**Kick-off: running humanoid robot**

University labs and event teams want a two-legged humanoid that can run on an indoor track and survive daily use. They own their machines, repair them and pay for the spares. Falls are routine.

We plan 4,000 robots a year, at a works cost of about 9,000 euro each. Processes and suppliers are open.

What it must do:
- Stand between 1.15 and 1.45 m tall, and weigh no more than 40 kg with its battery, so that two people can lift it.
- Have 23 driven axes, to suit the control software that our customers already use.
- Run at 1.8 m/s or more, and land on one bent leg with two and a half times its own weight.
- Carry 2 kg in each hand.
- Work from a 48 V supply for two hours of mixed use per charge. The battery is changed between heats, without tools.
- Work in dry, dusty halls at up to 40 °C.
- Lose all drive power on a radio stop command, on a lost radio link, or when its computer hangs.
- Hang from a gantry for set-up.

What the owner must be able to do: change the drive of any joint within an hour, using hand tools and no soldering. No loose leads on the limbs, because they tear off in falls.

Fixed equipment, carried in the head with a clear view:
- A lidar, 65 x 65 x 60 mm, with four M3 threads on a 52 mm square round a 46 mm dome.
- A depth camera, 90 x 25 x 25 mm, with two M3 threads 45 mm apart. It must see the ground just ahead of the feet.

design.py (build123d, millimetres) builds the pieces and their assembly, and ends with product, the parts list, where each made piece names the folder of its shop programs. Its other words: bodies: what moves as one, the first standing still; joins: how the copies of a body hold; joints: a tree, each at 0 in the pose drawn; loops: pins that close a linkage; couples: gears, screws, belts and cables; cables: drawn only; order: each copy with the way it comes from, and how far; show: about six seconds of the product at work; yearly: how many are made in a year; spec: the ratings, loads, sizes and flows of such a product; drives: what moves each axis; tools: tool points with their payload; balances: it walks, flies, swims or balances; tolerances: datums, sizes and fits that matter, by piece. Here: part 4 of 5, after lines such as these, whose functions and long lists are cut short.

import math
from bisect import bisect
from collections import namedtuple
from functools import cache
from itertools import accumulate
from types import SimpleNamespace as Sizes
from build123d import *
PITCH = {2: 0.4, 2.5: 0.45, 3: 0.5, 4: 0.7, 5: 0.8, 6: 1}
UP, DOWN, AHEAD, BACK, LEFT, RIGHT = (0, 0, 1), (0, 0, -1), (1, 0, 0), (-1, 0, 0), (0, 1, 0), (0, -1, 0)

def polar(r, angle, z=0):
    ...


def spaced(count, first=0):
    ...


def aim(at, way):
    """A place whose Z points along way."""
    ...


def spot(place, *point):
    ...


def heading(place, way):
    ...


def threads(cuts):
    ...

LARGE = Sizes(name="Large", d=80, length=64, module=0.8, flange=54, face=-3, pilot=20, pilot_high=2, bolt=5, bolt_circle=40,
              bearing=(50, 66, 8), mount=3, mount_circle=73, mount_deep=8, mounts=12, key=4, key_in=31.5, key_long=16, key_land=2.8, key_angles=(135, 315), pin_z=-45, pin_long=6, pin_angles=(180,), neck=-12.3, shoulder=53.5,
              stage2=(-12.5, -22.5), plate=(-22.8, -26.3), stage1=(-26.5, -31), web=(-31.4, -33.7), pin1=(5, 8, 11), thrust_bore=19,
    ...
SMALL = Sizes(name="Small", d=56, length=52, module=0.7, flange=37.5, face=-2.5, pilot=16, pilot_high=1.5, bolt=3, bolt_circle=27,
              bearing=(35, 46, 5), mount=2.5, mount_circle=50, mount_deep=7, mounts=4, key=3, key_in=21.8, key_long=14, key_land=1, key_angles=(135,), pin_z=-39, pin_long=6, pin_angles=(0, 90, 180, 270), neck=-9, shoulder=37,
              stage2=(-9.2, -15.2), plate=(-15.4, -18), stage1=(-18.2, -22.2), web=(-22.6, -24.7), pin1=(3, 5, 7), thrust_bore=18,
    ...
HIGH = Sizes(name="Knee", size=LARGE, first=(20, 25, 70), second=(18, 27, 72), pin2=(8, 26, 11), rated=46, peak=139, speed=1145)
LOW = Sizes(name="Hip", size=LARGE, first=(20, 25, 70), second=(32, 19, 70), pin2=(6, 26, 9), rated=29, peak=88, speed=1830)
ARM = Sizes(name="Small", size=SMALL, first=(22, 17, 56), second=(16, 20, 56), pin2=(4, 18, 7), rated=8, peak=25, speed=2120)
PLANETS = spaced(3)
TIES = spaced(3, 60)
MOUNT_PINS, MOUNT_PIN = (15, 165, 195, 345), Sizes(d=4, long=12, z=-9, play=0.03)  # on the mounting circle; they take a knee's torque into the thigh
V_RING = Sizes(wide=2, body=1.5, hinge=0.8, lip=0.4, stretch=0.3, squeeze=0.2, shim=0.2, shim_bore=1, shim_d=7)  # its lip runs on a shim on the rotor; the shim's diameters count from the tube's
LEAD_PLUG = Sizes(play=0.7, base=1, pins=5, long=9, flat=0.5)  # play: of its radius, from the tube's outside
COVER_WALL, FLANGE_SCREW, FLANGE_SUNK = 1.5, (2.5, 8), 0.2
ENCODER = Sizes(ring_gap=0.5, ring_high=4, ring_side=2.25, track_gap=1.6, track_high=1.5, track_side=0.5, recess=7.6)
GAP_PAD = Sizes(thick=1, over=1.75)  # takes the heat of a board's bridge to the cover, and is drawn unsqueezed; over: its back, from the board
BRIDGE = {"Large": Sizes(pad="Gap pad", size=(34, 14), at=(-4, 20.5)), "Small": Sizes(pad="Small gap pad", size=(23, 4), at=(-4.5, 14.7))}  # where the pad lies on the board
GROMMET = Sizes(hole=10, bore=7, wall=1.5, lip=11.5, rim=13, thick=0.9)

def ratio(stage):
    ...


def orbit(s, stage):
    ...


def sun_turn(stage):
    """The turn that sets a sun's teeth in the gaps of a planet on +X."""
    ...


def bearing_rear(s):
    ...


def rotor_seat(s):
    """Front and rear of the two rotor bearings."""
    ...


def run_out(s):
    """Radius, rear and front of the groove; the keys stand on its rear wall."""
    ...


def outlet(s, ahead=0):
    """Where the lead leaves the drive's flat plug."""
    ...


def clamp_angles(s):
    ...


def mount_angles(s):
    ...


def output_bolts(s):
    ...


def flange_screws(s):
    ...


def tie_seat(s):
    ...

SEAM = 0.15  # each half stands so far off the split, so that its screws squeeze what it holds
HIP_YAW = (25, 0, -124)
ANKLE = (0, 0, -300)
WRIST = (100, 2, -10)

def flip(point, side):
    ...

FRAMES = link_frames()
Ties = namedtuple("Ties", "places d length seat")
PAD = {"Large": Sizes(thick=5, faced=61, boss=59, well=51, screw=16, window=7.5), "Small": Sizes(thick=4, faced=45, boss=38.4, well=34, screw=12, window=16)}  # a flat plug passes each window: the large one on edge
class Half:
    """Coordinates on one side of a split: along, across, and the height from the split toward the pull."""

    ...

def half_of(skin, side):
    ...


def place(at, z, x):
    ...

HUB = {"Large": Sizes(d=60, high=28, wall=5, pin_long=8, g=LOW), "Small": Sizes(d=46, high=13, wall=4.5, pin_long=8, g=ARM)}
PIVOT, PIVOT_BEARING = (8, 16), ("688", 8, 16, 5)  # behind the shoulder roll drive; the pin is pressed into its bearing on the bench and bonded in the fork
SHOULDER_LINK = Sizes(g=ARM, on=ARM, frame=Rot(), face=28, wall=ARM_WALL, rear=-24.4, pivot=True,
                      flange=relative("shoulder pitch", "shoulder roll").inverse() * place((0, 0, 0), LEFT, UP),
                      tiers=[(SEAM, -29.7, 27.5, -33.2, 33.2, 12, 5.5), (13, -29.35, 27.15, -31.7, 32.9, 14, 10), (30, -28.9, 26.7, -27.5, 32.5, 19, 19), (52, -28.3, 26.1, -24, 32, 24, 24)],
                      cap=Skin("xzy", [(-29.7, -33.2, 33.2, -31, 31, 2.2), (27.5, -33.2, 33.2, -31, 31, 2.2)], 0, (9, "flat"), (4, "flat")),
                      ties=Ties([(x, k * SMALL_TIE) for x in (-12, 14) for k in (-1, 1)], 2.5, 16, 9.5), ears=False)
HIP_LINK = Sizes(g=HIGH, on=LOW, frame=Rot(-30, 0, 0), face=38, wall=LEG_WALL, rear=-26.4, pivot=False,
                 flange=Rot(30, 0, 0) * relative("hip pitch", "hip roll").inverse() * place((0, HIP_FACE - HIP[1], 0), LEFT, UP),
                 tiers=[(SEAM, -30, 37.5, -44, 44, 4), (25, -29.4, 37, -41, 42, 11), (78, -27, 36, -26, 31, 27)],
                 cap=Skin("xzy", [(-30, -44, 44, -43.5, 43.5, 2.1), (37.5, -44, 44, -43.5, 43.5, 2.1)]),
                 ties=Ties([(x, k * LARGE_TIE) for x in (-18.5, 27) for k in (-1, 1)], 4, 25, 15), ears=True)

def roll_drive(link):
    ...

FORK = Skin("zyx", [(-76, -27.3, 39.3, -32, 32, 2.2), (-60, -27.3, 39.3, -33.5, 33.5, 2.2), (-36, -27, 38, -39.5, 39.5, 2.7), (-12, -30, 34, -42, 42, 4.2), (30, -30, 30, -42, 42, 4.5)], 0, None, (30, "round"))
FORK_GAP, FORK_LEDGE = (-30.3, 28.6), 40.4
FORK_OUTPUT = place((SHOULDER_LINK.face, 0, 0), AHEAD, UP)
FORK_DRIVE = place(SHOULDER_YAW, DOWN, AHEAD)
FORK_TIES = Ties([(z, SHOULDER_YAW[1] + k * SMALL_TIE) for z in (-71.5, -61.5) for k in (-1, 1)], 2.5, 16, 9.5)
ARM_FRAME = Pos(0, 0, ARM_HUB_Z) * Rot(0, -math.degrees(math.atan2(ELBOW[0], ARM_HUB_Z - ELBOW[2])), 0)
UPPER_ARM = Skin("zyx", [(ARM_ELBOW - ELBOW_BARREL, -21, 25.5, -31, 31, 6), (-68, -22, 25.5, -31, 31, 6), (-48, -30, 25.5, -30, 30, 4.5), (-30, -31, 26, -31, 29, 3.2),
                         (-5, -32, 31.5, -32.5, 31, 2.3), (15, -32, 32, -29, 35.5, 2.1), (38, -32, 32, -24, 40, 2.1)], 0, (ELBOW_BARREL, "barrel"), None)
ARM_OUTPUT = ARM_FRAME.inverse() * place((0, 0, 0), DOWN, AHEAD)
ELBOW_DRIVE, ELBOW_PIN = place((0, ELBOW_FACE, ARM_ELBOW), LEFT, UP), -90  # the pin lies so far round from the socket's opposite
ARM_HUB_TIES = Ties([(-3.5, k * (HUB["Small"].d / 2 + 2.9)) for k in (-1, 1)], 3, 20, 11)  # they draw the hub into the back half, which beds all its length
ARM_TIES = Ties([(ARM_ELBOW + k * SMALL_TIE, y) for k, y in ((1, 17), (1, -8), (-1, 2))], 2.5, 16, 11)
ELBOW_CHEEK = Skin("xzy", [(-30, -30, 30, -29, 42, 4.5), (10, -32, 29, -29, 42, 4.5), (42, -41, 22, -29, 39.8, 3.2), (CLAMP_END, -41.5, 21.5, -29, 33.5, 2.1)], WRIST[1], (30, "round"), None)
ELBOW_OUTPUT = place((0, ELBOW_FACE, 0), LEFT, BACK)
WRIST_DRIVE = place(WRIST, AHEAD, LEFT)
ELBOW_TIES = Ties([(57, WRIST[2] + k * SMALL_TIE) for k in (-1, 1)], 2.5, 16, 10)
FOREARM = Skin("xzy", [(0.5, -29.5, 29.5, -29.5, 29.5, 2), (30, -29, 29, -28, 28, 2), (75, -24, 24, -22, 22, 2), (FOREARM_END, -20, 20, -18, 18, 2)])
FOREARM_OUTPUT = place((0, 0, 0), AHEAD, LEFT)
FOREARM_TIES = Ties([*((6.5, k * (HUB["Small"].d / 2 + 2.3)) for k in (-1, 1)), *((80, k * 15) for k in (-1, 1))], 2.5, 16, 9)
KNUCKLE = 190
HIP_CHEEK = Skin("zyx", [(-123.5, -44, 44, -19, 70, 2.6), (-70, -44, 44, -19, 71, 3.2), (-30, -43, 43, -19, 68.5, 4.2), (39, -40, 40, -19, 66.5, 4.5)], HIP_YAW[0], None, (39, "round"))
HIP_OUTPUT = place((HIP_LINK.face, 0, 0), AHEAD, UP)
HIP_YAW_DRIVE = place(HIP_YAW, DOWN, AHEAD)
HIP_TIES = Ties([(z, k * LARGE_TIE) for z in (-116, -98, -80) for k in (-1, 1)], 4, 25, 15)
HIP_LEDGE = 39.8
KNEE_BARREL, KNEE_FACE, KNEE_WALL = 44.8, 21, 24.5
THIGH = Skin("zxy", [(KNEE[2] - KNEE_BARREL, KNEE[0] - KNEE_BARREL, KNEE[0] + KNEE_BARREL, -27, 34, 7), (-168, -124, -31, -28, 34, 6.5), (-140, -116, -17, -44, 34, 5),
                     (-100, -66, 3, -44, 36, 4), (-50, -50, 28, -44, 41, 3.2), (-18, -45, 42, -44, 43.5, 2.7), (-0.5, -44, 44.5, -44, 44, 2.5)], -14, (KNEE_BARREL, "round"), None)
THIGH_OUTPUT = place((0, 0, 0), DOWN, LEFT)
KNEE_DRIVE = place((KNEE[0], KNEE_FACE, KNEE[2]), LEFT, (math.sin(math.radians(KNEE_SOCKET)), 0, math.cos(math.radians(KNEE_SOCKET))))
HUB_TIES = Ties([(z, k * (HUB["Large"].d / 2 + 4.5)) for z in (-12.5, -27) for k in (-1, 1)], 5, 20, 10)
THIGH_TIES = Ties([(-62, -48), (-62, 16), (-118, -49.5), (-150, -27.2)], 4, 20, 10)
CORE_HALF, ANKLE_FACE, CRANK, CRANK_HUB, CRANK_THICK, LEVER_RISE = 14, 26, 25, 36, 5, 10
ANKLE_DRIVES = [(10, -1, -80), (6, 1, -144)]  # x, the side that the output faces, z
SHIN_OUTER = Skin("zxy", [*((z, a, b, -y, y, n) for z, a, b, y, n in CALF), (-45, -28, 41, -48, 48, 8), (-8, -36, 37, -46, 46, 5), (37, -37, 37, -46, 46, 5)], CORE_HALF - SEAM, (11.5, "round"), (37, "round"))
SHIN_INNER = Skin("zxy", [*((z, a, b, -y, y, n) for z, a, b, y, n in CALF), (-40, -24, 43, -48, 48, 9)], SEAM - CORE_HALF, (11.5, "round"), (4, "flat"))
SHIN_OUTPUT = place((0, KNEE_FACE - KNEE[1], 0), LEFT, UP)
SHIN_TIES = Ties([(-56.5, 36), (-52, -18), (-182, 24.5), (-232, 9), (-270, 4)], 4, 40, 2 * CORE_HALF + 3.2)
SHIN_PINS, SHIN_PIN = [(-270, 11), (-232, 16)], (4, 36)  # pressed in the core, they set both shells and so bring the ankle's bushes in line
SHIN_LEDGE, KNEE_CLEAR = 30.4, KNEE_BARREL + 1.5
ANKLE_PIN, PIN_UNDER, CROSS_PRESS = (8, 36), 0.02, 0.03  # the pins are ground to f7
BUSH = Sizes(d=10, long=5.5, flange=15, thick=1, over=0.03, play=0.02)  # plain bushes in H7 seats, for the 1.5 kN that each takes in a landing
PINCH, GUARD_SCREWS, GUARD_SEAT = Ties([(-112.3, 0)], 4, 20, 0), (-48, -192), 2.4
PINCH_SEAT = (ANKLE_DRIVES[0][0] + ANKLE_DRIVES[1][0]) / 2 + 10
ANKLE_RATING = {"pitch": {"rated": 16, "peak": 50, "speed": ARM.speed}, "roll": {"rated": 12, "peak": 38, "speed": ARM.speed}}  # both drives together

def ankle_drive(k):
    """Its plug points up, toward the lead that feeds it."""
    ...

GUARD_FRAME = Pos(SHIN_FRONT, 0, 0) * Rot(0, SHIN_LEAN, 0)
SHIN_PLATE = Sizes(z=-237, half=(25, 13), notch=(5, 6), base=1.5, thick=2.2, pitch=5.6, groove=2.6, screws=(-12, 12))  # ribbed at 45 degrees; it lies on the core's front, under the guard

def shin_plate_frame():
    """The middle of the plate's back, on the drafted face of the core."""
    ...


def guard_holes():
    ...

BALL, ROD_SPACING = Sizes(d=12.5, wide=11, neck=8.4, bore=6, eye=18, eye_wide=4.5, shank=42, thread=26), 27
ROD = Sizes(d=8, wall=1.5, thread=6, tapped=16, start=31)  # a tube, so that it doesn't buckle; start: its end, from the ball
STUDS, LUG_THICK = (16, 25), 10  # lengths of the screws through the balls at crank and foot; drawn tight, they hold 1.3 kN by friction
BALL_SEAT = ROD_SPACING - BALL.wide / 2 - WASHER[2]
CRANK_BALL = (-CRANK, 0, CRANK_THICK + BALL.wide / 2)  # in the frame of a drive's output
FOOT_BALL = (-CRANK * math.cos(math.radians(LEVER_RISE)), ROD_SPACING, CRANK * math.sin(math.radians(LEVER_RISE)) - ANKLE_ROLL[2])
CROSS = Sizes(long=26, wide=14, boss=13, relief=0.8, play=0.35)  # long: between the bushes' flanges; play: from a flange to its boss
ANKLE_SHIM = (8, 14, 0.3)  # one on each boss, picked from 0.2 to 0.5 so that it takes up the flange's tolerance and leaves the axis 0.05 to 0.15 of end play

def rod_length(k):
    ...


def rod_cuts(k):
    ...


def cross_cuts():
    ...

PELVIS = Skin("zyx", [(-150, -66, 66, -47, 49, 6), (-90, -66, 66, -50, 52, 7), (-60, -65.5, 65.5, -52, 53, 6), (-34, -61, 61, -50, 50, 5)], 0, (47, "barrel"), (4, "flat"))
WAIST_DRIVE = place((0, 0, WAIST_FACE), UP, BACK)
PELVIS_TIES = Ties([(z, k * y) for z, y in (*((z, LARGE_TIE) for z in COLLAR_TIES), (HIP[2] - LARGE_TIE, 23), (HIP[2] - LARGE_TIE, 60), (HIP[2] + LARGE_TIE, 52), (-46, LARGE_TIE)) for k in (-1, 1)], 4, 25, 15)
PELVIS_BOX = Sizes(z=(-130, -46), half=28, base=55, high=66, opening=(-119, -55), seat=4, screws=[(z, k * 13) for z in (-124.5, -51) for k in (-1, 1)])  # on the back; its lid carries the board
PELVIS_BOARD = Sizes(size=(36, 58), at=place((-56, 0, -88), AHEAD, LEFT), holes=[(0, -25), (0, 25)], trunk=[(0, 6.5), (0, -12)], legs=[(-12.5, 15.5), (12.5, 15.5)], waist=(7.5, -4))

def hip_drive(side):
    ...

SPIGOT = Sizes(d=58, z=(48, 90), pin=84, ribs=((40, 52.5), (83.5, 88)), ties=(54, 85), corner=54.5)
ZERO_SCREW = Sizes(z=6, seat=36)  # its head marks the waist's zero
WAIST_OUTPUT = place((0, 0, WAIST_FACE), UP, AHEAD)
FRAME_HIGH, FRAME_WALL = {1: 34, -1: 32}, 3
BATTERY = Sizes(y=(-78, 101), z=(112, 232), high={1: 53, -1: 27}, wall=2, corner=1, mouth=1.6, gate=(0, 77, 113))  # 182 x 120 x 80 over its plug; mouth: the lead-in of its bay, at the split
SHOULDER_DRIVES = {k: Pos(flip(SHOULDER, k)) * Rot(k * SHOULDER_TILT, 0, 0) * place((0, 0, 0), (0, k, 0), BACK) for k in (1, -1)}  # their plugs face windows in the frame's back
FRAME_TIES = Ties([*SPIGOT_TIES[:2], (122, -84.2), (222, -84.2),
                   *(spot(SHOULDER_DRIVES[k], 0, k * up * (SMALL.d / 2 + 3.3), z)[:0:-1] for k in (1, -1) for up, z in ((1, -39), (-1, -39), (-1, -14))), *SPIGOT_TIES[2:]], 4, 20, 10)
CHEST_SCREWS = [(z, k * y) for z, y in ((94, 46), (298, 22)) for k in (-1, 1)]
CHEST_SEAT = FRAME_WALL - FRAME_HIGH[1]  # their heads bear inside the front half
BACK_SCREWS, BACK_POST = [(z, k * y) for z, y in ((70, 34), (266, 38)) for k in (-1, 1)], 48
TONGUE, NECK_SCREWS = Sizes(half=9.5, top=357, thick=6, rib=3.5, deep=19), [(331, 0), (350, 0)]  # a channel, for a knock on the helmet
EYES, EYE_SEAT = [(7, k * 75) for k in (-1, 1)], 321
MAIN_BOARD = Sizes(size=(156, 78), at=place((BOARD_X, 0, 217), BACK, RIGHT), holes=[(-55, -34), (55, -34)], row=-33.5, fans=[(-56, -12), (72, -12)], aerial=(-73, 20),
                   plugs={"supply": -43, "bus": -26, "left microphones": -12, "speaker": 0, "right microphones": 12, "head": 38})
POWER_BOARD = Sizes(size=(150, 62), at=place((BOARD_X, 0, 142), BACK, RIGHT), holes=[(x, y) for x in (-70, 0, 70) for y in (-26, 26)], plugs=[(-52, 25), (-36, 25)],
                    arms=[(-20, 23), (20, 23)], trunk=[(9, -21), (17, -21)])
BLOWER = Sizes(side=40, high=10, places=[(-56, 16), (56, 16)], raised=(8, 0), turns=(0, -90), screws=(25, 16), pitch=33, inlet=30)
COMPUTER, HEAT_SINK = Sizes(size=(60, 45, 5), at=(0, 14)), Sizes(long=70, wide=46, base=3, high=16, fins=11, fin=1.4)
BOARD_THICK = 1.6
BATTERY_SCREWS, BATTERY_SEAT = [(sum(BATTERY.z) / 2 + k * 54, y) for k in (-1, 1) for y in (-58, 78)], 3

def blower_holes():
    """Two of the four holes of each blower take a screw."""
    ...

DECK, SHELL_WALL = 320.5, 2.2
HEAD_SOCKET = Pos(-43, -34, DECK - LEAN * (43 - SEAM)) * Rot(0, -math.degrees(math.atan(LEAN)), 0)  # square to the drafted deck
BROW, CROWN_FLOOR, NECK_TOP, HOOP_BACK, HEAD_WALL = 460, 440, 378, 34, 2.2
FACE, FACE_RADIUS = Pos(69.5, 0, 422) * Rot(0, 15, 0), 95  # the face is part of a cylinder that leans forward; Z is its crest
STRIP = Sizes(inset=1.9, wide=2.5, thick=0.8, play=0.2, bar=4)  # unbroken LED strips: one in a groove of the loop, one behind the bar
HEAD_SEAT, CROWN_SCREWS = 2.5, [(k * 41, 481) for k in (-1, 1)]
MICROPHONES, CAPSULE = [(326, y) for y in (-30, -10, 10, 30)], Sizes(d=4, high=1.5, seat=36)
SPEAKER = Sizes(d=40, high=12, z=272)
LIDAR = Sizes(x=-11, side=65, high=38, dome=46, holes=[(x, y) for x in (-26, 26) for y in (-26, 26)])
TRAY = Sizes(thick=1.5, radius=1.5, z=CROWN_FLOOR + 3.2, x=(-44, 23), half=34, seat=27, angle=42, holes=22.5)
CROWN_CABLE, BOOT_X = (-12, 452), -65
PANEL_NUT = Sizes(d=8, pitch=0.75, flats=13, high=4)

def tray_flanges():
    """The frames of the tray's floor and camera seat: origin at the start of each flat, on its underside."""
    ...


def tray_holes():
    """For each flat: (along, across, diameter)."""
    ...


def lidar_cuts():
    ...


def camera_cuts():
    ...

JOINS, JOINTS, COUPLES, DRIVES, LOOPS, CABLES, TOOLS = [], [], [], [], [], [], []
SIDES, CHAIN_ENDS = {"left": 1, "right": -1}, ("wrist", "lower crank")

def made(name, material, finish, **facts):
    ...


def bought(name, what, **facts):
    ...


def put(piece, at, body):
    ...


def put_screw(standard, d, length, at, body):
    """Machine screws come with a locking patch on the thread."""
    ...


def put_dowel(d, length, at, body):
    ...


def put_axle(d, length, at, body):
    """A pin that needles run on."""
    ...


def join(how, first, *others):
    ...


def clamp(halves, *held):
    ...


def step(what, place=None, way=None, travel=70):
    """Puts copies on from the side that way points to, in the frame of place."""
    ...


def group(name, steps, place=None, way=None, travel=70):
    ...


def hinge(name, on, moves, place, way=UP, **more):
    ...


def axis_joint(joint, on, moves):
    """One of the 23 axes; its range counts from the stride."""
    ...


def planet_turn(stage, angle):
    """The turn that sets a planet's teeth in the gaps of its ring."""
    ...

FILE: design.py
def put_drive(g, joint, at, out, on, moves, axis, pin_angle=180):
    """One drive: its housing stands at "at" on one body, its output at "out" on the next. axis is the way in which the joint counts. A knee's mounting screws stand in for eight of its clamp ring's.
    Its "connect" is the step in which the round plug of the onward lead goes down the tube, once the next link is bolted on."""
    s, n, z = g.size, g.size.name, lambda height: at * Pos(0, 0, height)
    rotor, carrier, axis = f"{joint} rotor", f"{joint} carrier", heading(at.inverse(), axis)
    x, y, _ = heading(at.inverse() * out, AHEAD)
    turns = [math.degrees(math.atan2(y, x)) * r for r in (ratio(g.second), 1)]
    slow, fast, face_down = at * Rot(0, 0, turns[0]), at * Rot(0, 0, turns[0] * ratio(g.first)), z(s.board[0]) * Rot(180, 0, 0)
    housing, ring_plate, coils, washer = (put(f"{n} {p}", at, on) for p in ("housing", "clamp ring", "stator", "thrust washer"))
    cover, board = (put(f"{'Waist' if joint == 'waist' else n} {p}", where, on) for p, where in (("rear cover", at), ("driver board", face_down)))
    rings = [put(p, at, on) for p in (("Knee first ring", "Knee second ring") if g is HIGH else (f"{g.name} ring gear",))]
    keys = [put(f"{n} key", at * Rot(0, 0, a) * Pos(s.key_in, 0, run_out(s)[1]), on) for a in s.key_angles]
    socket = put(f"{n} drive socket", at * Pos(s.socket.start, 0, s.board[1]), on)
    spacers = [put(f"{n} board spacer", at * Pos(polar(s.tie_circle / 2, a)), on) for a in TIES]
    lip, gasket, shim, tube_seal = (put(f"{n} {p}", at, body) for p, body in (("lip seal", on), ("cover gasket", on), ("seal shim", rotor), ("tube seal", moves)))
    race, roller = put(f"{n} output bearing outer", z(bearing_rear(s)), on), put(f"{n} output bearing inner", z(bearing_rear(s)), moves)
    output, flange, tube = put(f"{g.name} output carrier", out, moves), put(f"{g.name} output flange", out, moves), put(f"{n} cable tube", out, moves)
    angle_magnet = put(f"{n} output magnet", at, moves)
    seats = [z(rotor_seat(s)[0] - k * s.rotor_bearing[3]) for k in (1, 2)]
    outers, inners = [put(f"{n} rotor bearing outer", p, on) for p in seats], [put(f"{n} rotor bearing inner", p, rotor) for p in seats]
    shaft, core, magnets, track = (put(f"{n} {p}", fast * Rot(0, 0, sun_turn(g.first)), rotor) for p in ("rotor shaft", "rotor hub", "magnet ring", "rotor magnet"))
    sun, plate = put(f"{g.name} second sun", slow * Rot(0, 0, sun_turn(g.second)), carrier), put(f"{g.name} first carrier", slow, carrier)
    races = [put(f"{n} needle race", slow * Pos(polar(orbit(s, g.first), a)), carrier) for a in PLANETS]
    hinge(rotor, on, rotor, z(rotor_seat(s)[0] - s.rotor_bearing[3]), axis)
    hinge(carrier, on, carrier, z(s.stage2[1]), axis)
    pins, planets, cages = [put_axle(*g.pin2[:2], at * Pos(polar(orbit(s, g.second), a, s.stage2[1])), moves) for a in spaced(3, turns[1])], [[], []], [[], []]
    for k, (stage, (front, rear), holder, lead, who, ring) in enumerate(((g.first, s.stage1, carrier, carrier, n, rings[0]), (g.second, s.stage2, moves, joint, g.name, rings[-1]))):
        for letter, a in zip("abc", spaced(3, turns[k])):
            body, centre = f"{joint} planet {k + 1}{letter}", at * Pos(polar(orbit(s, stage), a))
            planets[k].append(put(f"{who} {('first', 'second')[k]} planet", centre * Rot(0, 0, planet_turn(stage, a)), body))
            cages[k].append(put(f"{who} {('first', 'second')[k]} needle cage", centre, body))
            hinge(body, holder, body, centre * Pos(0, 0, (front + rear) / 2), axis)
            COUPLES.append({"follows": body, "drive": lead, "ratio": -stage[2] / stage[1], "between": [planets[k][-1], ring], "planet": True})
    COUPLES.append({"follows": carrier, "drive": joint, "ratio": ratio(g.second), "between": [sun, planets[1][0]], "planet": True})
    COUPLES.append({"follows": rotor, "drive": carrier, "ratio": ratio(g.first), "between": [shaft, planets[0][0]], "planet": True})
    clamp_screws = [put_screw("ISO10642", s.mount, 8, at * Pos(polar(s.mount_circle / 2, a, -0.5)), on) for a in (clamp_angles(s) if joint.endswith("knee") else spaced(s.mounts))]
    flange_holders = [put_screw("ISO10642", *FLANGE_SCREW, out * Pos(p), moves) for p in flange_screws(s)]
    ties = [put_screw("ISO4762", *s.tie, at * aim(polar(s.tie_circle / 2, a, tie_seat(s)), DOWN), on) for a in TIES]
    join("press", housing, *rings, race)
    join("press", shaft, core, *inners)
    join("press", output, roller, *pins)
    join("press", tube, tube_seal)
    join("glue", housing, coils, *outers)
    join("glue", core, magnets, track, shim)
    join("glue", plate, *races)
    join("glue", ring_plate, lip)
    join("glue", output, tube)
    join("glue", tube, angle_magnet)
    join("solder", board, socket)
    front, rear = (lambda what: step(what, at, UP)), (lambda what: step(what, at, DOWN))
    join("glue", cover, pad := put(BRIDGE[n].pad, face_down * Pos(*BRIDGE[n].at, s.board[0] - s.board[1] + GAP_PAD.over - GAP_PAD.thick), on))
    driver, lid, last, connect = [step(board), rear(socket)], group(f"{joint} cover", [step(cover), front(pad)], at, DOWN), [], []
    if not joint.endswith(CHAIN_ENDS):
        join("press", output, liner := put(f"{n} cable liner", out, moves))
        last.append(front(liner))
        if joint != "waist":
            join("solder", board, header := put(f"{n} lead header", z(s.board[0]), on))
            join("press", header, plug := put(f"{n} lead plug", z(s.board[0] + LEAD_PLUG.base), on))
            driver.append(front(header))
            connect.append(step(plug, at, UP, s.length - LEAD_PLUG.base))
    if pin_angle is not None:
        join("press", housing, pin := put_dowel(s.key, s.pin_long, at * aim(polar(s.stator[0] / 2, pin_angle, s.pin_z), polar(1, pin_angle)), on))
        last.append(step(pin, at, polar(1, pin_angle), 15))
    else:
        join("press", housing, *(dowels := [put_axle(MOUNT_PIN.d, MOUNT_PIN.long, at * Pos(polar(s.mount_circle / 2, a, MOUNT_PIN.z)), on) for a in MOUNT_PINS]))
        last.append(front(dowels))
    # Each carrier is filled pins upward, and the housing is lowered over it.
    steps = [step(housing), *group(f"{joint} shaft", [step(shaft), rear([inners[0], outers[0]]), rear([inners[1], outers[1]])], at, UP),
             *group(f"{joint} magnets", [step(core), front(magnets), rear(track), rear(shim)], at, DOWN), rear(coils), front(washer), front(keys), front(rings[0]),
             *group(f"{joint} stage", [step(plate), rear(races), rear(planets[0]), rear(cages[0])], at, UP), *map(front, rings[1:]), front(sun),
             *group(f"{joint} output", [step(output), front([roller, race]), front(flange), front(flange_holders), rear(pins), rear(tube), rear(planets[1]), rear(cages[1])], at, UP),
             front(ring_plate), front(clamp_screws), front(lip), rear(tube_seal), rear(angle_magnet), rear(spacers), *group(f"{joint} driver", driver, at, DOWN), rear(gasket), *lid, rear(ties), *last]
    return Sizes(g=g, at=at, out=out, on=on, moves=moves, name=f"{joint} drive", steps=steps, connect=connect, housing=housing, cover=cover, motor=[coils, magnets])


def driven(g, joint, at, out, on, moves, pin_angle=180):
    """An axis with the drive that lies on it."""
    drive = put_drive(g, joint, at, out, on, moves, axis_joint(joint, on, moves), pin_angle)
    DRIVES.append({"joint": joint, "by": drive.motor, "rated": g.rated, "peak": g.peak, "speed": g.speed})
    return drive


def lay_in(drive, place=None, way=None, travel=100):
    return group(drive.name, drive.steps, place, way, travel)


def bolt_on(drive, piece, head="ISO4762"):
    """Steps: a piece goes onto the drive's output, six bolts hold it, and the onward lead is plugged in between them.
    Calf and elbow link come with that lead already plugged into their own drive, its round plug hanging out of the bolts' well."""
    s, pad = drive.g.size, PAD[drive.g.size.name]
    return [step(piece, drive.out, UP, 100), step([put_screw(head, s.bolt, pad.screw, drive.out * Pos(x, y, pad.thick), drive.moves) for x, y, _ in output_bolts(s)], drive.out, UP), *drive.connect]


def hub_on(drive):
    """Bolts a hub to the drive, as part of its own steps."""
    s, h = drive.g.size, HUB[drive.g.size.name]
    piece = put(f"{s.name} hub", drive.out, drive.moves)
    pin = put_dowel(s.key, h.pin_long, drive.out * aim(polar(h.d / 2 - h.wall, 180, h.high / 2 + 1.5), BACK), drive.moves)
    join("press", piece, pin)
    drive.steps += [*bolt_on(drive, piece), step(pin, drive.out, BACK, 15)]
    return piece


def sided(at, side):
    """A place on the left, or its mirror image on the right."""
    return place(flip(spot(at), side), flip(heading(at, UP), side), flip(heading(at, AHEAD), side))


def over(side, z=0):
    """A piece that is symmetric about the height z serves on the right when it is turned over."""
    return Pos(0, 0, z) * Rot(90 - 90 * side, 0, 0) * Pos(0, 0, -z)


def tie_screws(frame, h, t, body, side=1, base=0):
    """The step for the screws across a split; h is the half that takes their heads."""
    screws = [put_screw("ISO4762", t.d, t.length, frame * sided(aim(h.at(*p, t.seat - base), h.pull), side), body) for p in t.places]
    return step(screws, frame, flip(h.pull, side))


def cap_on(s, frame, at, way, link, body):
    cap = put(f"{s.name} round cap", frame * aim(at, way), body)
    join("glue", link, cap)  # foam tape, so that it can be prised off its bolts
    return step(cap, frame, way, 20)


ALLOY, CASE, DIE_CAST, PLATE = "alloy steel 42CrMo4", "case-hardening steel 16MnCr5", "aluminium A380", "aluminium 6061-T6"
SILVER, BLACK, BEARING_STEEL = "#c3c6cb paint", "#17181a paint", {"material": "bearing steel 100Cr6", "finish": "steel"}
for s in LARGE, SMALL:
    made(f"{s.name} housing", DIE_CAST, BLACK)
    made(f"{s.name} rear cover", DIE_CAST, BLACK)
    made(f"{s.name} clamp ring", "aluminium 5052-H32", BLACK)
    made(f"{s.name} rotor shaft", CASE, "steel")
    made(f"{s.name} first planet", CASE, "steel")
    made(f"{s.name} rotor hub", "sintered steel", "steel")
    made(f"{s.name} cable tube", "stainless steel 304", "stainless steel")
    made(f"{s.name} driver board", "FR4", "green")
    made(f"{s.name} hub", DIE_CAST, "aluminium")
    made(f"{s.name} round cap", "PC-ABS", SILVER)
    made(f"{s.name} thrust washer", "spring steel", "steel")
    bought(f"{s.name} key", f"parallel key DIN 6885 B {s.key} x {s.key} x {s.key_long}", material="steel C45", finish="steel")
    bought(f"{s.name} cable liner", f"flanged cable bush for a hole of {s.tube} mm", material="PA6", finish="black plastic")
    made(f"{s.name} lip seal", "rubber NBR", "black rubber")
    made(f"{s.name} cover gasket", "foam", "black rubber")
    bought(f"{s.name} tube seal", f"V-ring seal VA-{s.tube}", material="rubber NBR", finish="black rubber")
    bought(f"{s.name} seal shim", f"shim ring DIN 988 {s.tube + V_RING.shim_bore} x {s.tube + V_RING.shim_d} x {V_RING.shim}", material="steel", finish="steel")
    bought(f"{s.name} board spacer", f"steel spacer {s.spacer[0]} x {s.spacer[1]} x {s.core[1] - s.board[0]:.1f}", material="steel", finish="zinc steel")
    bought(f"{s.name} needle race", f"hardened and ground inner ring for needles {s.pin1[0]} x {s.pin1[1]} x {s.stage1[0] - s.stage1[1]:g}, width to order", **BEARING_STEEL)
    for half in "header", "plug":
        bought(f"{s.name} lead {half}", f"keyed round {half} {s.tube - 2 * LEAD_PLUG.play:g} mm, 2 louvred contacts of {s.contacts[0][2]} mm and 2 signal pins, {s.amps[0]} A, {s.amps[1]} A peak", material="PBT-GF30", finish="black plastic")
    motor = f"frameless motor {s.stator[0]} with a core of {s.core[0] - s.core[1]:g}, 48 V, {s.torque[0]} N m rated, {s.torque[1]} N m peak"
    bought(f"{s.name} stator", motor, material="copper", finish="copper", grams=s.stator_grams)
    bought(f"{s.name} magnet ring", motor, material="steel", finish="nickel", grams=s.magnet_grams)
    for ring in "inner", "outer":
        bought(f"{s.name} output bearing {ring}", "crossed roller bearing {} x {} x {}, filled with lithium grease".format(*s.bearing), **BEARING_STEEL)
        bought(f"{s.name} rotor bearing {ring}", "sealed ball bearing {}-2RS, {} x {} x {}".format(*s.rotor_bearing), **BEARING_STEEL)
    bought(f"{s.name} output magnet", f"encoder ring magnet {s.ring_magnet} x {s.tube} x {ENCODER.ring_high}, N42, magnetised across", material="steel", finish="nickel")
    bought(f"{s.name} rotor magnet", f"encoder ring magnet {s.track[1]} x {s.track[0]} x {ENCODER.track_high}, N35, 14 poles", material="steel", finish="nickel")
for name, (pin, *_, bore), (front, rear) in *((f"{s.name} first", s.pin1[1:], s.stage1) for s in (LARGE, SMALL)), *((f"{g.name} second", g.pin2, g.size.stage2) for g in (HIGH, LOW, ARM)):
    bought(f"{name} needle cage", f"needle roller cage {pin} x {bore} x {front - rear:g}, width to order", **BEARING_STEEL)
for g in HIGH, LOW, ARM:
    made(f"{g.name} output carrier", ALLOY, "steel")
    made(f"{g.name} output flange", "steel C45", "blackened steel")
    made(f"{g.name} first carrier", CASE, "steel")
    made(f"{g.name} second sun", CASE, "steel")
    made(f"{g.name} second planet", CASE, "steel")
for name in "Knee first ring", "Knee second ring", "Hip ring gear", "Small ring gear":
    made(name, ALLOY, "steel")
bought("Grommet", f"open cable grommet for a {GROMMET.hole} mm hole in {GROMMET.wall} mm, bore {GROMMET.bore}", material="rubber NR", finish="black rubber")
bought("Small drive socket", "XT30 (2+2) right-angle socket with its keyed plug, 15 A, 30 A peak", material="PA6", finish="black plastic", grams=4)
bought("Large drive socket", "right-angle power socket with its keyed plug, 2 contacts of 3 mm and 2 signal pins, 40 A, 80 A peak", material="PA6", finish="black plastic", grams=6)
for bridge in BRIDGE.values():
    bought(bridge.pad, f"soft thermal gap pad {bridge.size[0]} x {bridge.size[1]} x {GAP_PAD.thick}, 6 W/mK", material="silicone", finish="grey plastic")

# ---------------------------------------------------------------- Arms
for hand in "Left", "Right":
    for name in "shoulder link", "front fork", "rear fork", "upper arm front", "upper arm back", "elbow link", "outer thigh", "inner thigh", "outer shin", "inner shin":
        made(f"{hand} {name}", DIE_CAST, SILVER)
    for name in "hip link", "shin core":
        made(f"{hand} {name}", DIE_CAST, BLACK)
    made(f"{hand} hand", "rubber NR", "black rubber")
for name in "Shoulder cap", "Wrist clamp", "Outer forearm", "Inner forearm", "Hip roll link", "Hip yaw clamp":
    made(name, DIE_CAST, SILVER)
made("Hand plate", "aluminium 5052-H32", "aluminium")
made("Elbow pad", "rubber NR", "black rubber")
for ring in "inner", "outer":
    bought(f"Pivot bearing {ring}", f"BEARING {PIVOT_BEARING[0]}")
DRIVE_ON = {}  # each drive by its joint


def put_arm(name, side):
    """Gives the shoulder pitch drive, which the torso takes, and the steps for the rest."""
    mine, local = name.title(), lambda frame, at: frame * sided(at, side)
    bodies = {joint: f"{name} {body}" for joint, body in (("shoulder pitch", "shoulder"), ("shoulder roll", "fork"), ("shoulder yaw", "upper arm"), ("elbow", "elbow link"), ("wrist", "hand"))}
    shoulder, yoke, upper, lower, fist = bodies.values()
    link, fork_at, arm_at = FRAMES[f"{name} shoulder roll"].base, FRAMES[f"{name} shoulder roll"].link, local(FRAMES[f"{name} shoulder yaw"].link, ARM_FRAME)
    elbow_at, wrist_at = FRAMES[f"{name} elbow"].link, FRAMES[f"{name} wrist"].link
    places = [(FRAMES["waist"].link * SHOULDER_DRIVES[side], local(link, SHOULDER_LINK.flange)), (local(link, roll_drive(SHOULDER_LINK)), local(fork_at, FORK_OUTPUT)),
              (local(fork_at, FORK_DRIVE), local(arm_at, ARM_OUTPUT)), (local(arm_at, ELBOW_DRIVE), local(elbow_at, ELBOW_OUTPUT)), (local(elbow_at, WRIST_DRIVE), local(wrist_at, FOREARM_OUTPUT))]
    for (joint, moves), on, (at, out) in zip(bodies.items(), ["torso", *bodies.values()], places):
        DRIVE_ON[f"{name} {joint}"] = driven(ARM, f"{name} {joint}", at, out, on, moves, {"shoulder pitch": 0, "elbow": 180 - side * ELBOW_PIN}.get(joint, 180))
    pitch, roll, yaw, elbow, wrist = (DRIVE_ON[f"{name} {joint}"] for joint in bodies)
    outward, inward = (0, side, 0), (0, -side, 0)

    flange, cap = put(f"{mine} shoulder link", link, shoulder), put("Shoulder cap", link * over(side), shoulder)
    bearing_at = link * aim((SHOULDER_LINK.tiers[0][1] - 0.3, 0, 0), AHEAD)
    race, ball = put("Pivot bearing outer", bearing_at, shoulder), put("Pivot bearing inner", bearing_at, yoke)
    front, rear = put(f"{mine} front fork", fork_at, yoke), put(f"{mine} rear fork", fork_at, yoke)
    pivot = put_dowel(*PIVOT, fork_at * aim((0.2 - FORK_LEDGE, 0, 0), AHEAD) * Pos(0, 0, -0.2), yoke)
    clamp((flange, cap), roll.housing, race)
    clamp((front, rear), yaw.housing)
    join("press", pivot, ball)
    join("glue", pivot, rear)
    steps = [*bolt_on(pitch, flange), *lay_in(roll, link, outward), *group(f"{name} pivot", [step([race, ball]), step(pivot, link, BACK, 20)], link, outward),
             step(cap, link, outward), tie_screws(link, half_of(SHOULDER_LINK.cap, 1), SHOULDER_LINK.ties, shoulder, side),
             *bolt_on(roll, front)]

    arm_front, arm_back, pad = put(f"{mine} upper arm front", arm_at, upper), put(f"{mine} upper arm back", arm_at, upper), put("Elbow pad", arm_at, upper)
    clamp((arm_front, arm_back), hub_on(yaw), elbow.housing)
    join("glue", arm_front, pad)
    steps += group(upper, [step(arm_back), *lay_in(yaw, yaw.out, AHEAD), *lay_in(elbow, arm_at, AHEAD), step(arm_front, arm_at, AHEAD),
                           *(tie_screws(arm_at, half_of(UPPER_ARM, -1), ties, upper, side) for ties in (ARM_HUB_TIES, ARM_TIES)), step(pad, arm_at, AHEAD)], fork_at, BACK, 110)
    steps += [step(rear, fork_at, BACK), tie_screws(fork_at, half_of(FORK, -1), FORK_TIES, yoke, side),
              cap_on(SMALL, fork_at, (FORK_LEDGE, 0, 0), AHEAD, front, yoke), cap_on(SMALL, fork_at, (-FORK_LEDGE, 0, 0), BACK, rear, yoke)]

    cheek, strap = put(f"{mine} elbow link", elbow_at, lower), put("Wrist clamp", elbow_at * over(side, WRIST[2]), lower)
    outer, inner, palm = put("Outer forearm", wrist_at * over(side), fist), put("Inner forearm", wrist_at * over(side), fist), put(f"{mine} hand", wrist_at, fist)
    clamp((cheek, strap), wrist.housing)
    clamp((outer, inner), hub_on(wrist), palm)
    join("overmould", plate := put("Hand plate", wrist_at, fist), palm)
    forearm_steps = [step(inner), *lay_in(wrist, wrist_at, outward), *group(f"{name} rubber hand", [step(plate), step(palm, wrist_at, AHEAD, 150)], wrist_at, outward),
                     step(outer, wrist_at, outward), tie_screws(wrist_at, half_of(FOREARM, -1), FOREARM_TIES, fist, side)]
    lower_steps = [step(cheek), *group(f"{name} forearm", forearm_steps, elbow_at, inward, 110), step(strap, elbow_at, inward), tie_screws(elbow_at, half_of(ELBOW_CHEEK, -1), ELBOW_TIES, lower, side)]
    TOOLS.append({"on": palm, "at": spot(wrist_at, KNUCKLE, 0, 0), "payload_kg": 2})
    return pitch, [*steps, {"group": lower, "steps": lower_steps}, *bolt_on(elbow, "@" + lower), cap_on(SMALL, elbow_at, (0, side * FORK_LEDGE, 0), outward, cheek, lower)]


# ---------------------------------------------------------------- Legs
made("Hip cap", DIE_CAST, BLACK)
made("Shin guard", "PC-ABS", SILVER)
made("Shin plate", "PC-ABS", SILVER)
made("Crank", "steel C45", "blackened steel")
made("Ankle cross", "steel C45", "blackened steel")
made("Foot", DIE_CAST, BLACK)
made("Shoe", "rubber NR", "black rubber")
made("Sole", "rubber NR", "black rubber")
ROD_NAMES = "Long rod", "Short rod"
for k, name in enumerate(ROD_NAMES):
    made(name, "stainless steel 304", "stainless steel", threads=threads(rod_cuts(k)))
ROD_END = f"high-misalignment rod end, bore {BALL.bore}, male M{ROD.thread}"
bought("Lock nut", f"ISO4035 M{ROD.thread}")
bought("Washer", f"ISO7089 M{BALL.bore}")
bought("Ankle pin", f"hardened and ground pin {ANKLE_PIN[0]} f7 x {ANKLE_PIN[1]}, 60 HRC", **BEARING_STEEL)
bought("Ankle bush", f"flanged plain bush, steel lined with PTFE, {ANKLE_PIN[0]} x {BUSH.d} x {BUSH.long}, flange {BUSH.flange}", material="steel", finish="zinc steel")
bought("Ankle shim", "shim ring DIN 988 {} x {} x {}".format(*ANKLE_SHIM), material="steel", finish="steel")
bought("Rod end ball", ROD_END, **BEARING_STEEL)
bought("Rod end eye", ROD_END, material="steel", finish="zinc steel",
       threads=[{"male": True, "d": ROD.thread, "pitch": PITCH[ROD.thread], "from": (0, 0, BALL.thread - BALL.shank), "to": (0, 0, -BALL.shank)}])


def crank_place(drive, target, length):
    """The output of an ankle drive, turned until its rod reaches the ball on the foot."""
    gap = lambda angle: math.dist(spot(drive * Rot(0, 0, angle), *CRANK_BALL), target) - length
    low, high = -75, 75
    for _ in range(50):
        middle = (low + high) / 2
        low, high = (middle, high) if gap(middle) * gap(low) > 0 else (low, middle)
    return drive * Rot(0, 0, low)


def put_foot(name):
    cross, sole_body, cross_at, foot_at = f"{name} ankle cross", f"{name} foot", FRAMES[f"{name} ankle pitch"].link, FRAMES[f"{name} ankle roll"].link
    axis_joint(f"{name} ankle pitch", f"{name} shin", cross)
    axis_joint(f"{name} ankle roll", cross, sole_body)
    plate, upper, tread, spider = *(put(piece, foot_at, sole_body) for piece in ("Foot", "Shoe", "Sole")), put("Ankle cross", cross_at, cross)
    pins = [put("Ankle pin", frame * aim((0, 0, 0), way) * Pos(0, 0, -ANKLE_PIN[1] / 2), cross) for frame, way in ((foot_at, AHEAD), (cross_at, LEFT))]
    steps = [step(plate)]
    for k in -1, 1:
        join("press", plate, bush := put("Ankle bush", foot_at * aim((k * CROSS.long / 2, 0, 0), (k, 0, 0)), sole_body))
        steps.append({"put": [bush], "path": [heading(foot_at, (-k * 10, 0, 0)), heading(foot_at, (0, 0, 40))]})
    join("press", spider, *pins)
    join("glue", tread, plate, upper)
    shims = [put("Ankle shim", cross_at * aim(c.at, c.way) * Pos(0, 0, z), cross) for c in cross_cuts() for z in (CROSS.play - ANKLE_SHIM[2], CROSS.long - CROSS.play)]
    return [*steps, step(spider, foot_at, UP), step(shims[2:], foot_at, UP, 30), step(pins[0], foot_at, BACK), step(pins[1], cross_at, LEFT),
            step(shims[0], cross_at, LEFT, 20), step(shims[1], cross_at, RIGHT, 20), step(upper, foot_at, UP), step(tread, foot_at, DOWN, 20)]


def put_calf(name, side):
    """The shin with both ankle drives, their cranks and rods, and the foot."""
    mine, body, frame, foot_at = name.title(), f"{name} shin", FRAMES[f"{name} knee"].link, FRAMES[f"{name} ankle roll"].link
    core, outer, inner, guard = *(put(f"{mine} {piece}", frame, body) for piece in ("shin core", "outer shin", "inner shin")), put("Shin guard", frame * GUARD_FRAME, body)
    foot_steps, plate_at = put_foot(name), frame * sided(shin_plate_frame(), side)
    dowels = [put_dowel(*SHIN_PIN, frame * aim((x, -SHIN_PIN[1] / 2, z), LEFT), body) for z, x in SHIN_PINS]
    join("press", core, *dowels)
    steps, rods = [step(core), step(dowels, frame, (0, side, 0))], []
    for k, (which, joint, other) in enumerate((("upper", "pitch", "roll"), ("lower", "roll", "pitch"))):
        crank, link, way, at = f"{name} {which} crank", f"{name} {which} rod", side * ANKLE_DRIVES[k][1], frame * sided(ankle_drive(k), side)
        ball_at = foot_at * aim(flip(FOOT_BALL, way), (0, way, 0))
        out = crank_place(place(spot(at), heading(at, UP), heading(frame, AHEAD)), spot(ball_at), rod_length(k))
        hinge(crank, body, crank, at)
        drive = DRIVE_ON[crank] = put_drive(ARM, crank, at, out, body, crank, heading(at, UP), 180 + 90 * way)
        DRIVES.append({"joint": f"{name} ankle {joint}", "by": drive.motor, "with": f"{name} ankle {other}", **ANKLE_RATING[joint]})
        lever = put("Crank", out, crank)
        bolts = [put_screw("ISO10642", SMALL.bolt, PAD["Small"].screw, out * Pos(x, y, CRANK_THICK), crank) for x, y, _ in output_bolts(SMALL)]
        join("clamp", core, drive.housing)
        steps += [*lay_in(drive, at, DOWN), step(lever, at, UP), step(bolts, at, UP), *drive.connect]
        top = out * Pos(CRANK_BALL)
        along = (top.position - ball_at.position).normalized()
        rod_at, eye_at = (place(end.position, sense * along, Vector(heading(end, UP)).cross(along)) for end, sense in ((top, 1), (ball_at, -1)))
        bar, nuts = put(ROD_NAMES[k], rod_at, link), [put("Lock nut", eye * Pos(0, 0, -ROD.start), link) for eye in (rod_at, eye_at)]
        ends = [[put("Rod end eye", eye, link), put("Rod end ball", ball, on)] for eye, ball, on in ((rod_at, top, crank), (eye_at, ball_at, f"{name} foot"))]
        screws = [put_screw("ISO7380", BALL.bore, length, end * Pos(0, 0, BALL.wide / 2), on) for end, length, on in zip((top, ball_at), STUDS, (crank, f"{name} foot"))]
        JOINTS.append({"name": link, "type": "ball", "on": crank, "moves": link, "at": spot(top), "axis": tuple(along)})
        LOOPS.append({"between": [link, f"{name} foot"], "type": "ball", "at": spot(ball_at), "axis": heading(ball_at, UP)})
        rods += [step(put("Washer", ball_at * Pos(0, 0, BALL_SEAT - ROD_SPACING), f"{name} foot"), ball_at, UP, 30), *group(link, [step(bar), *(step(what, rod_at, sense, 20) for pair in (nuts, ends) for what, sense in zip(pair, (UP, DOWN)))], at, UP), *(step(one, end, UP, 30) for one, end in zip(screws, (top, ball_at)))]
    pinch = put_screw("ISO4762", PINCH.d, PINCH.length, frame * aim((PINCH_SEAT, 0, PINCH.places[0][0]), AHEAD), body)
    steps += [step(pinch, frame, AHEAD), *group(f"{name} foot", foot_steps, frame, DOWN), *rods]
    for shell, way in (outer, side), (inner, -side):
        at = frame * aim((0, way * CROSS.long / 2, ANKLE[2]), (0, way, 0))
        join("press", shell, bush := put("Ankle bush", at, body))
        steps += group(f"{shell} with its bush", [step(shell), step(bush, at, DOWN, 30)], at, UP)
    screws = [put_screw("ISO7380", 3, 8, frame * GUARD_FRAME * aim((GUARD_SEAT - SEAM, 0, z), AHEAD), body) for z, _ in guard_holes()]
    return outer, [*steps, tie_screws(frame, half_of(SHIN_INNER, -1), SHIN_TIES, body, side, 2 * CORE_HALF - SEAM), step(guard, frame, AHEAD), step(screws, frame * GUARD_FRAME, AHEAD),
                   step(put("Shin plate", plate_at, body), plate_at, AHEAD), step([put_screw("ISO7380", 2.5, 6, plate_at * aim((SHIN_PLATE.base, 0, z), AHEAD), body) for z in SHIN_PLATE.screws], plate_at, AHEAD)]

def put_leg(name, side):
    """Gives the hip pitch drive, and the steps that build the whole leg on it."""
    mine, local = name.title(), lambda frame, at: frame * sided(at, side)
    bodies = {joint: f"{name} {body}" for joint, body in (("hip pitch", "hip"), ("hip roll", "hip roll link"), ("hip yaw", "thigh"), ("knee", "shin"))}
    hip, swing, upper, lower = bodies.values()
    link, roll_at, thigh_at, shin_at = local(FRAMES[f"{name} hip roll"].base, HIP_LINK.frame), *(FRAMES[f"{name} {joint}"].link for joint in list(bodies)[1:])
    places = [(LOW, FRAMES["pelvis"].link * hip_drive(side), local(link, HIP_LINK.flange)), (HIGH, local(link, roll_drive(HIP_LINK)), local(roll_at, HIP_OUTPUT)),
              (LOW, local(roll_at, HIP_YAW_DRIVE), local(thigh_at, THIGH_OUTPUT)), (HIGH, local(thigh_at, KNEE_DRIVE), local(shin_at, SHIN_OUTPUT))]
    for (joint, moves), on, (g, at, out) in zip(bodies.items(), ["pelvis", *bodies.values()], places):
        DRIVE_ON[f"{name} {joint}"] = driven(g, f"{name} {joint}", at, out, on, moves, None if joint == "knee" else 180)
    pitch, roll, yaw, knee = (DRIVE_ON[f"{name} {joint}"] for joint in bodies)
    outward, inward = (0, side, 0), (0, -side, 0)

    flange, cap = put(f"{mine} hip link", link, hip), put("Hip cap", link * over(side), hip)
    cheek, strap = put("Hip roll link", roll_at, swing), put("Hip yaw clamp", roll_at, swing)
    outer, inner = put(f"{mine} outer thigh", thigh_at, upper), put(f"{mine} inner thigh", thigh_at, upper)
    mounts = [put_screw("ISO10642", LARGE.mount, 12, knee.at * Pos(polar(LARGE.mount_circle / 2, a, KNEE_WALL - KNEE_FACE)), upper) for a in mount_angles(LARGE)]
    clamp((flange, cap), roll.housing)
    clamp((cheek, strap), yaw.housing)
    clamp((outer, inner), hub_on(yaw))
    thigh_steps = [step(outer), *lay_in(knee, thigh_at, inward), step(mounts, thigh_at, outward), *lay_in(yaw, thigh_at, inward), step(inner, thigh_at, inward),
                   *(tie_screws(thigh_at, half_of(THIGH, -1), ties, upper, side) for ties in (HUB_TIES, THIGH_TIES))]
    shell, calf_steps = put_calf(name, side)
    return pitch, [*lay_in(pitch), *bolt_on(pitch, flange, "ISO7380"), *lay_in(roll, link, outward), step(cap, link, outward), tie_screws(link, half_of(HIP_LINK.cap, 1), HIP_LINK.ties, hip, side),
                   *bolt_on(roll, cheek), *group(upper, thigh_steps, roll_at, BACK, 200), step(strap, roll_at, BACK), tie_screws(roll_at, half_of(HIP_CHEEK, -1), HIP_TIES, swing),
                   cap_on(LARGE, roll_at, (HIP_YAW[0] + HIP_LEDGE, 0, 0), AHEAD, cheek, swing),
                   {"group": lower, "steps": calf_steps}, *bolt_on(knee, "@" + lower), cap_on(LARGE, shin_at, (0, side * (SHIN_OUTER.mid + SHIN_LEDGE), 0), outward, shell, lower)]


# ---------------------------------------------------------------- Pelvis, torso and head
for name in "Pelvis front", "Pelvis back", "Pelvis lid", "Waist rear cover":
    made(name, DIE_CAST, BLACK)
for name in "Frame front", "Frame back":
    made(name, DIE_CAST, "aluminium")
for name in "Chest", "Back":
    made(f"{name} shell", "PC-ABS", SILVER)
for name in "Battery front", "Battery back":
    made(name, "PC-ABS V0", SILVER)
for name in "Head front", "Crown", "Nape":
    made(name, "PC-ABS", "#121315 plastic")
for name in "Light loop", "Light bar":
    made(name, "PC", "#cfeeff plastic")
for name in "Main", "Power", "Pelvis", "Waist driver":
    made(f"{name} board", "FR4", "green")
made("Visor", "PC", "#07090d plastic")
made("Waist column", PLATE, BLACK)
made("Sensor tray", "aluminium 5052-H32", BLACK)
made("Heat sink", "aluminium 6063-T6", "aluminium")
bought("Cell block", "battery of 26 lithium cells 21700, 13S2P, 46.8 V 9 Ah, with protection board and thermistor", material="steel", finish="blue plastic", grams=1950)
for name in "Battery plug", "Battery socket":
    bought(name, f"blind-mate battery {name[8:]}, 60 V 90 A, with signal pins", material="PA6", finish="black plastic", grams=12)
bought("Power button", "push button 12 mm with light ring, 48 V 2 A", material="stainless steel 304", finish="stainless steel", grams=6)
bought("Computer", "eight-core computer module with radio, 12 V 15 W", material="FR4", finish="green", grams=25)
bought("Blower", "blower fan 40 x 40 x 10, 12 V 1.2 W", material="PBT-GF30", finish="black plastic", grams=11)
bought("Spacer", f"spacer 3.2 x 7 x {BLOWER.raised[0]}", material="aluminium", finish="aluminium")
bought("Speaker", "speaker 40 mm, 4 ohm 5 W", material="steel", finish="black plastic", grams=30)
bought("Microphone", "electret microphone capsule 4 x 1.5", material="aluminium", finish="aluminium", grams=0.1)
bought("Lifting eye", "eye bolt M4", material="steel", finish="blackened steel", threads=[{"male": True, "d": 4, "pitch": PITCH[4], "from": (0, 0, 0), "to": (0, 0, -7)}])
bought("Lidar", "360 degree lidar 65 x 65 x 60, 12 V 6.5 W", material="aluminium", finish="#101114 plastic", grams=265, threads=threads(lidar_cuts()))
bought("Depth camera", "depth camera 90 x 25 x 25, USB 5 V 3.5 W", material="aluminium", finish="#101114 plastic", grams=72, threads=threads(camera_cuts()))
bought("Head socket", "round panel socket M8 with its keyed plug, 12 poles, 30 V 1.5 A", material="brass", finish="black plastic", grams=8,
       threads=[{"male": True, "d": PANEL_NUT.d, "pitch": PANEL_NUT.pitch, "from": (0, 0, 0), "to": (0, 0, -9)}])
bought("Panel nut", f"ISO4035 M{PANEL_NUT.d}x{PANEL_NUT.pitch}")
bought("Loop strip", f"side-bending LED strip on film, {STRIP.wide} mm, 12 V 1.4 W", material="PET", finish="white plastic", grams=2, flexible=True)
bought("Bar strip", f"LED strip on film, {STRIP.bar} mm, 12 V 0.3 W", material="PET", finish="white plastic", grams=0.5, flexible=True)
bought("Cable boot", "strain relief grommet for a 4 mm cable", material="rubber NR", finish="black rubber")


def put_board(name, board, frame, body, d=3, length=8):
    at = frame * board.at
    piece = put(f"{name} board", at, body)
    return piece, [step(piece, at, UP), step([put_screw("ISO7380", d, length, at * Pos(*p, BOARD_THICK), body) for p in board.holes], at, UP)]


def put_head(frame):
    front, back, collar = (put(piece, frame, "torso") for piece in ("Head front", "Crown", "Nape"))
    loop, glass, bar, loop_strip, bar_strip = (put(piece, frame * FACE, "torso") for piece in ("Light loop", "Visor", "Light bar", "Loop strip", "Bar strip"))
    microphones = [put("Microphone", frame * aim((CAPSULE.seat, y, z), BACK), "torso") for z, y in MICROPHONES]
    join("glue", front, loop, loop_strip, glass, *microphones)
    join("glue", glass, bar, bar_strip)
    floor, seat = (frame * at for at, _, _ in tray_flanges())
    tray, lidar_at = put("Sensor tray", frame, "torso"), floor * Pos(LIDAR.x - TRAY.x[0], 0, TRAY.thick)
    lidar, camera = put("Lidar", lidar_at, "torso"), put("Depth camera", seat * Pos(TRAY.seat / 2, 0, 0), "torso")
    under = lambda holes, depth, length: [put_screw("ISO7380", 3, length, lidar_at * aim((*p, -depth), DOWN), "torso") for p in holes]
    boot = put("Cable boot", frame * aim((BOOT_X, *CROWN_CABLE), BACK), "torso")
    join("snap", back, boot)
    sensors = [step(tray), step(camera, seat, DOWN), step([put_screw("ISO7380", 3, 6, seat * Pos(x, y, TRAY.thick), "torso") for x, y, _ in tray_holes()[1]], seat, UP),
               step(lidar, frame, UP), step(under(LIDAR.holes[2:], TRAY.thick, 6), frame, DOWN)]
    skull = [step(back), step(boot, frame, BACK, 20), *group("sensors", sensors, frame, AHEAD, 110), step(under(LIDAR.holes[:2], TRAY.z + TRAY.thick - CROWN_FLOOR, 10), frame, DOWN)]
    tapping = lambda points, d, length: step([put_screw("TAPPING", d, length, frame * aim((-HEAD_SEAT, y, z), BACK), "torso") for y, z in points], frame, BACK)
    head = [step(front), step(microphones, frame, BACK), *group("visor", [step(glass), step(bar_strip, frame * FACE, BACK, 20)], frame, BACK, 110),
            *(step(piece, frame * FACE, AHEAD) for piece in (loop_strip, loop, bar)), *group("crown", skull, frame, BACK, 150), tapping(CROWN_SCREWS, 2.2, 13)]
    return [*group("head", head, frame, AHEAD, 130), step(collar, frame, BACK), tapping([p[::-1] for p in NECK_SCREWS], 2.9, 19)]


def put_battery(frame):
    front, back, cells, plug = (put(piece, frame, "torso") for piece in ("Battery front", "Battery back", "Cell block", "Battery plug"))
    button = put("Power button", frame * aim((0, BATTERY.y[1], BATTERY.z[1] - 18), LEFT), "torso")
    screws = [put_screw("TAPPING", 2.9, 13, frame * aim((-BATTERY_SEAT, y, z), BACK), "torso") for z, y in BATTERY_SCREWS]
    return back, group("battery", [step(back), step([cells, plug, button], frame, AHEAD, 90), step(front, frame, AHEAD, 90), step(screws, frame, BACK)], frame, LEFT, 200)


def put_torso(waist):
    frame, arms = FRAMES["waist"].link, [put_arm(name, side) for name, side in SIDES.items()]
    column, front, back, chest, shell, socket = put("Waist column", waist.out, "torso"), *(put(piece, frame, "torso") for piece in ("Frame front", "Frame back", "Chest shell", "Back shell", "Battery socket"))
    pin = put_dowel(LARGE.key, 8, frame * aim((PAD["Large"].well / -2, 0, SPIGOT.pin), BACK), "torso")
    mark = put_screw("ISO7380", 3, 6, waist.out * aim((ZERO_SCREW.seat, 0, ZERO_SCREW.z), AHEAD), "torso")
    speaker, plug = put("Speaker", frame * aim((FRAME_HIGH[1], 0, SPEAKER.z), AHEAD), "torso"), put("Head socket", frame * HEAD_SOCKET, "torso")
    nut = put("Panel nut", frame * HEAD_SOCKET * Pos(0, 0, -SHELL_WALL - 0.03 - PANEL_NUT.high), "torso")
    eyes = [put("Lifting eye", frame * Pos(*p, EYE_SEAT), "torso") for p in EYES]
    (main, main_steps), (_, power_steps) = put_board("Main", MAIN_BOARD, frame, "torso"), put_board("Power", POWER_BOARD, frame, "torso")
    top = frame * MAIN_BOARD.at * Pos(0, 0, BOARD_THICK)
    computer, sink = put("Computer", top * Pos(COMPUTER.at), "torso"), put("Heat sink", top * Pos(*COMPUTER.at, COMPUTER.size[2]), "torso")
    blowers = [put("Blower", top * Pos(*p, raised) * Rot(0, 0, turn), "torso") for p, raised, turn in zip(BLOWER.places, BLOWER.raised, BLOWER.turns)]
    spacers = [put("Spacer", top * Pos(p), "torso") for p in blower_holes()[:2]]
    case, battery = put_battery(frame)
    join("press", column, pin)
    clamp((front, back), column, *(drive.housing for drive, _ in arms))
    clamp((front, back), socket)
    join("glue", front, speaker)
    join("solder", main, computer)
    join("glue", computer, sink)
    join("snap", back, case)
    rear = Half("zyx", 0, -1)
    return [*bolt_on(waist, column), step(pin, frame, BACK, 15), step(mark, frame, AHEAD, 15), step(back, frame, BACK), *(one for drive, _ in arms for one in lay_in(drive, frame, AHEAD)),
            *group("front frame", [step(front), step(socket, frame, BACK), step(speaker, frame, AHEAD)], frame, AHEAD), tie_screws(frame, rear, FRAME_TIES, "torso"), step(chest, frame, AHEAD, 110),
            step([put_screw("TAPPING", 2.9, 13, frame * aim(rear.at(*p, CHEST_SEAT), BACK), "torso") for p in CHEST_SCREWS], frame, BACK),
            *main_steps, *power_steps, step(computer, frame, BACK), step(sink, frame, BACK), step(spacers, frame, BACK), step(blowers, frame, BACK),
            step([put_screw("ISO7380", 3, BLOWER.screws[k // 2], top * Pos(*p, BLOWER.raised[k // 2] + BLOWER.high), "torso") for k, p in enumerate(blower_holes())], frame, BACK),
            *put_head(frame), *group("back shell", [step(shell), step(plug, frame * HEAD_SOCKET, UP, 30), step(nut, frame * HEAD_SOCKET, DOWN, 15)], frame, BACK, 110), step([put_screw("ISO7380", 3, 8, frame * aim(rear.at(*p, BACK_POST + 2.2), BACK), "torso") for p in BACK_SCREWS], frame, BACK),
            step(eyes, frame, UP, 30), *battery, *(one for _, steps in arms for one in steps)]


def put_robot():
    frame = FRAMES["pelvis"].link
    front, back = put("Pelvis front", frame, "pelvis"), put("Pelvis back", frame, "pelvis")
    waist = DRIVE_ON["waist"] = driven(LOW, "waist", frame * WAIST_DRIVE, FRAMES["waist"].link * WAIST_OUTPUT, "pelvis", "torso")
    join("snap", waist.cover, grommet := put("Grommet", waist.at * aim((0, 0, -LARGE.length), DOWN), "pelvis"))
    waist.steps.append(step(grommet, waist.at, DOWN, 15))
    legs = {name: put_leg(name, side) for name, side in SIDES.items()}
    clamp((front, back), waist.housing, *(drive.housing for drive, _ in legs.values()))
    return [step(front), *lay_in(waist, frame, BACK), *(one for name, (_, steps) in legs.items() for one in group(f"{name} leg", steps, frame, BACK, 150)),
            step(back, frame, BACK, 120), tie_screws(frame, half_of(PELVIS, -1), PELVIS_TIES, "pelvis"), *put_torso(waist),
            *group("pelvis lid", [step(put("Pelvis lid", frame, "pelvis")), *put_board("Pelvis", PELVIS_BOARD, frame, "pelvis", 2.5, 6)[1]], frame, BACK, 30),
            tie_screws(frame, Half("zyx", -PELVIS_BOX.base, -1), Ties(PELVIS_BOX.screws, 2.5, 8, PELVIS_BOX.seat), "pelvis")]


ORDER = put_robot()


def cable(d, *legs):
    """legs: (body, frame, side, corners). The cable runs straight from corner to corner and rounds each at three diameters."""
    corners = [(body, Vector(spot(frame, *flip(p, side)))) for body, frame, side, points in legs for p in points]
    ways = [(b - a).normalized() for (_, a), (_, b) in zip(corners, corners[1:])]
    through = [(*corners[0], ways[0])]
    for (body, corner), before, after in zip(corners[1:], ways, ways[1:]):
        lead = 3 * d * math.tan(math.radians(before.get_angle(after)) / 2)
        through += [(body, corner - before * lead, before), (body, corner + after * lead, after)] if lead > 0.01 else [(body, corner, after)]
    CABLES.append({"d": d, "finish": "black rubber", "through": [[body, tuple(at), tuple(way)] for body, at, way in (*through, (*corners[-1], ways[-1]))]})


def coil(centre, radii, heights, angles):
    """Corners of a loose coil about Z; each pair gives its start and its end."""
    count = math.ceil(abs(angles[1] - angles[0]) / 45)
    return [tuple(Vector(centre) + Vector(polar(*(a + (b - a) * k / count for a, b in (radii, angles, heights))))) for k in range(count + 1)]


def chain(name, joint, onward, d, ahead, rise, *corners):
    """From the round plug in a drive's hollow axis, through its slack, into the end of the next drive's flat plug."""
    drive, fed = DRIVE_ON[f"{name} {joint}"], DRIVE_ON[f"{name} {onward}"]
    cable(d, (drive.on, drive.at, 1, [(0, 0, drive.g.size.board[0] + LEAD_PLUG.base + LEAD_PLUG.long)]),
          (fed.on, drive.out if fed.on == drive.moves else drive.at, SIDES[name], [(0, 0, rise), *corners]), (fed.on, fed.at, 1, [outlet(fed.g.size, ahead), outlet(fed.g.size)]))


def inside(link, d, *corners, side=1):
    cable(d, ({"waist": "torso"}.get(link, link), FRAMES[link].link, side, corners))


# Supply. Battery, 46.8 V (54.6 V full), 90 A peak, with its own protection and button -> keyed blind-mate plug -> power board: slow 60 A fuse and clamp diode.
# 48 V bus, behind a switch that ramps it up. Only the stop controller on the main board holds that switch shut, and only while its own receiver hears the handset and the computer's
#   heartbeat goes on; the handset's stop button, a lost link or a hung computer opens it. Above 56 V a comparator turns the chopper on: 2.7 ohm, 21 A, 27 W and 1.2 kW for 0.1 s.
#   Each lead has fine-stranded cores with thin FEP walls (0.75 mm2: 1.5 across; 1.5: 1.9; 2: 2.2; 2.5: 2.4) and an RS-485 pair (0.8).
#   Each arm: 10 A fuse, 20 A peak, 2 x 0.75 mm2 and XT30 (2+2) plugs (shoulder pitch, roll, yaw, elbow, wrist).
#   The trunk: the 60 A fuse, 90 A peak, 4 x 2.5 mm2 with two 40 A plugs at each end, to the pelvis board with its inertial unit. From there the waist: 15 A fuse, 35 A peak, 2 x 2 mm2.
#   Each leg: 40 A fuse, 80 A peak, 4 x 2 mm2 and a 40 A plug to the hip pitch drive; beyond it 25 A, 50 A peak, 2 x 2.5 mm2 to the hip roll and 2 x 2 mm2 to hip yaw and knee;
#   2 x 1.5 mm2 to the upper ankle drive, 22 A peak, and 2 x 0.75 mm2 to the lower one.
#   Each drive reports its current, and the computer limits the sums: to these peaks for 0.5 s, and to the lasting values as the RMS of 5 s.
#   Each drive's board feeds its motor and reads both encoders; there are no brakes.
# 12 V, 5 A, from ahead of the switch through a 3 A fuse: main board with computer, radio, stop controller and inertial unit; from there both blowers, the microphones and, at 5 V, 2 A, the speaker's amplifier.
#   The head's cable splits inside the crown: 12 V and Ethernet to the lidar, USB with 5 V to the depth camera, 12 V to both LED strips.
TRUNK, TRUNK_CORE, TRUNK_Z = 6, 2.4, 101  # at each end its cores fan out to the two plugs
FLAT_LEAD, LOOP_X = 2.2, -46.8  # the pelvis board's leads are flat, and lie in loops that let the lid come off far enough to unplug them
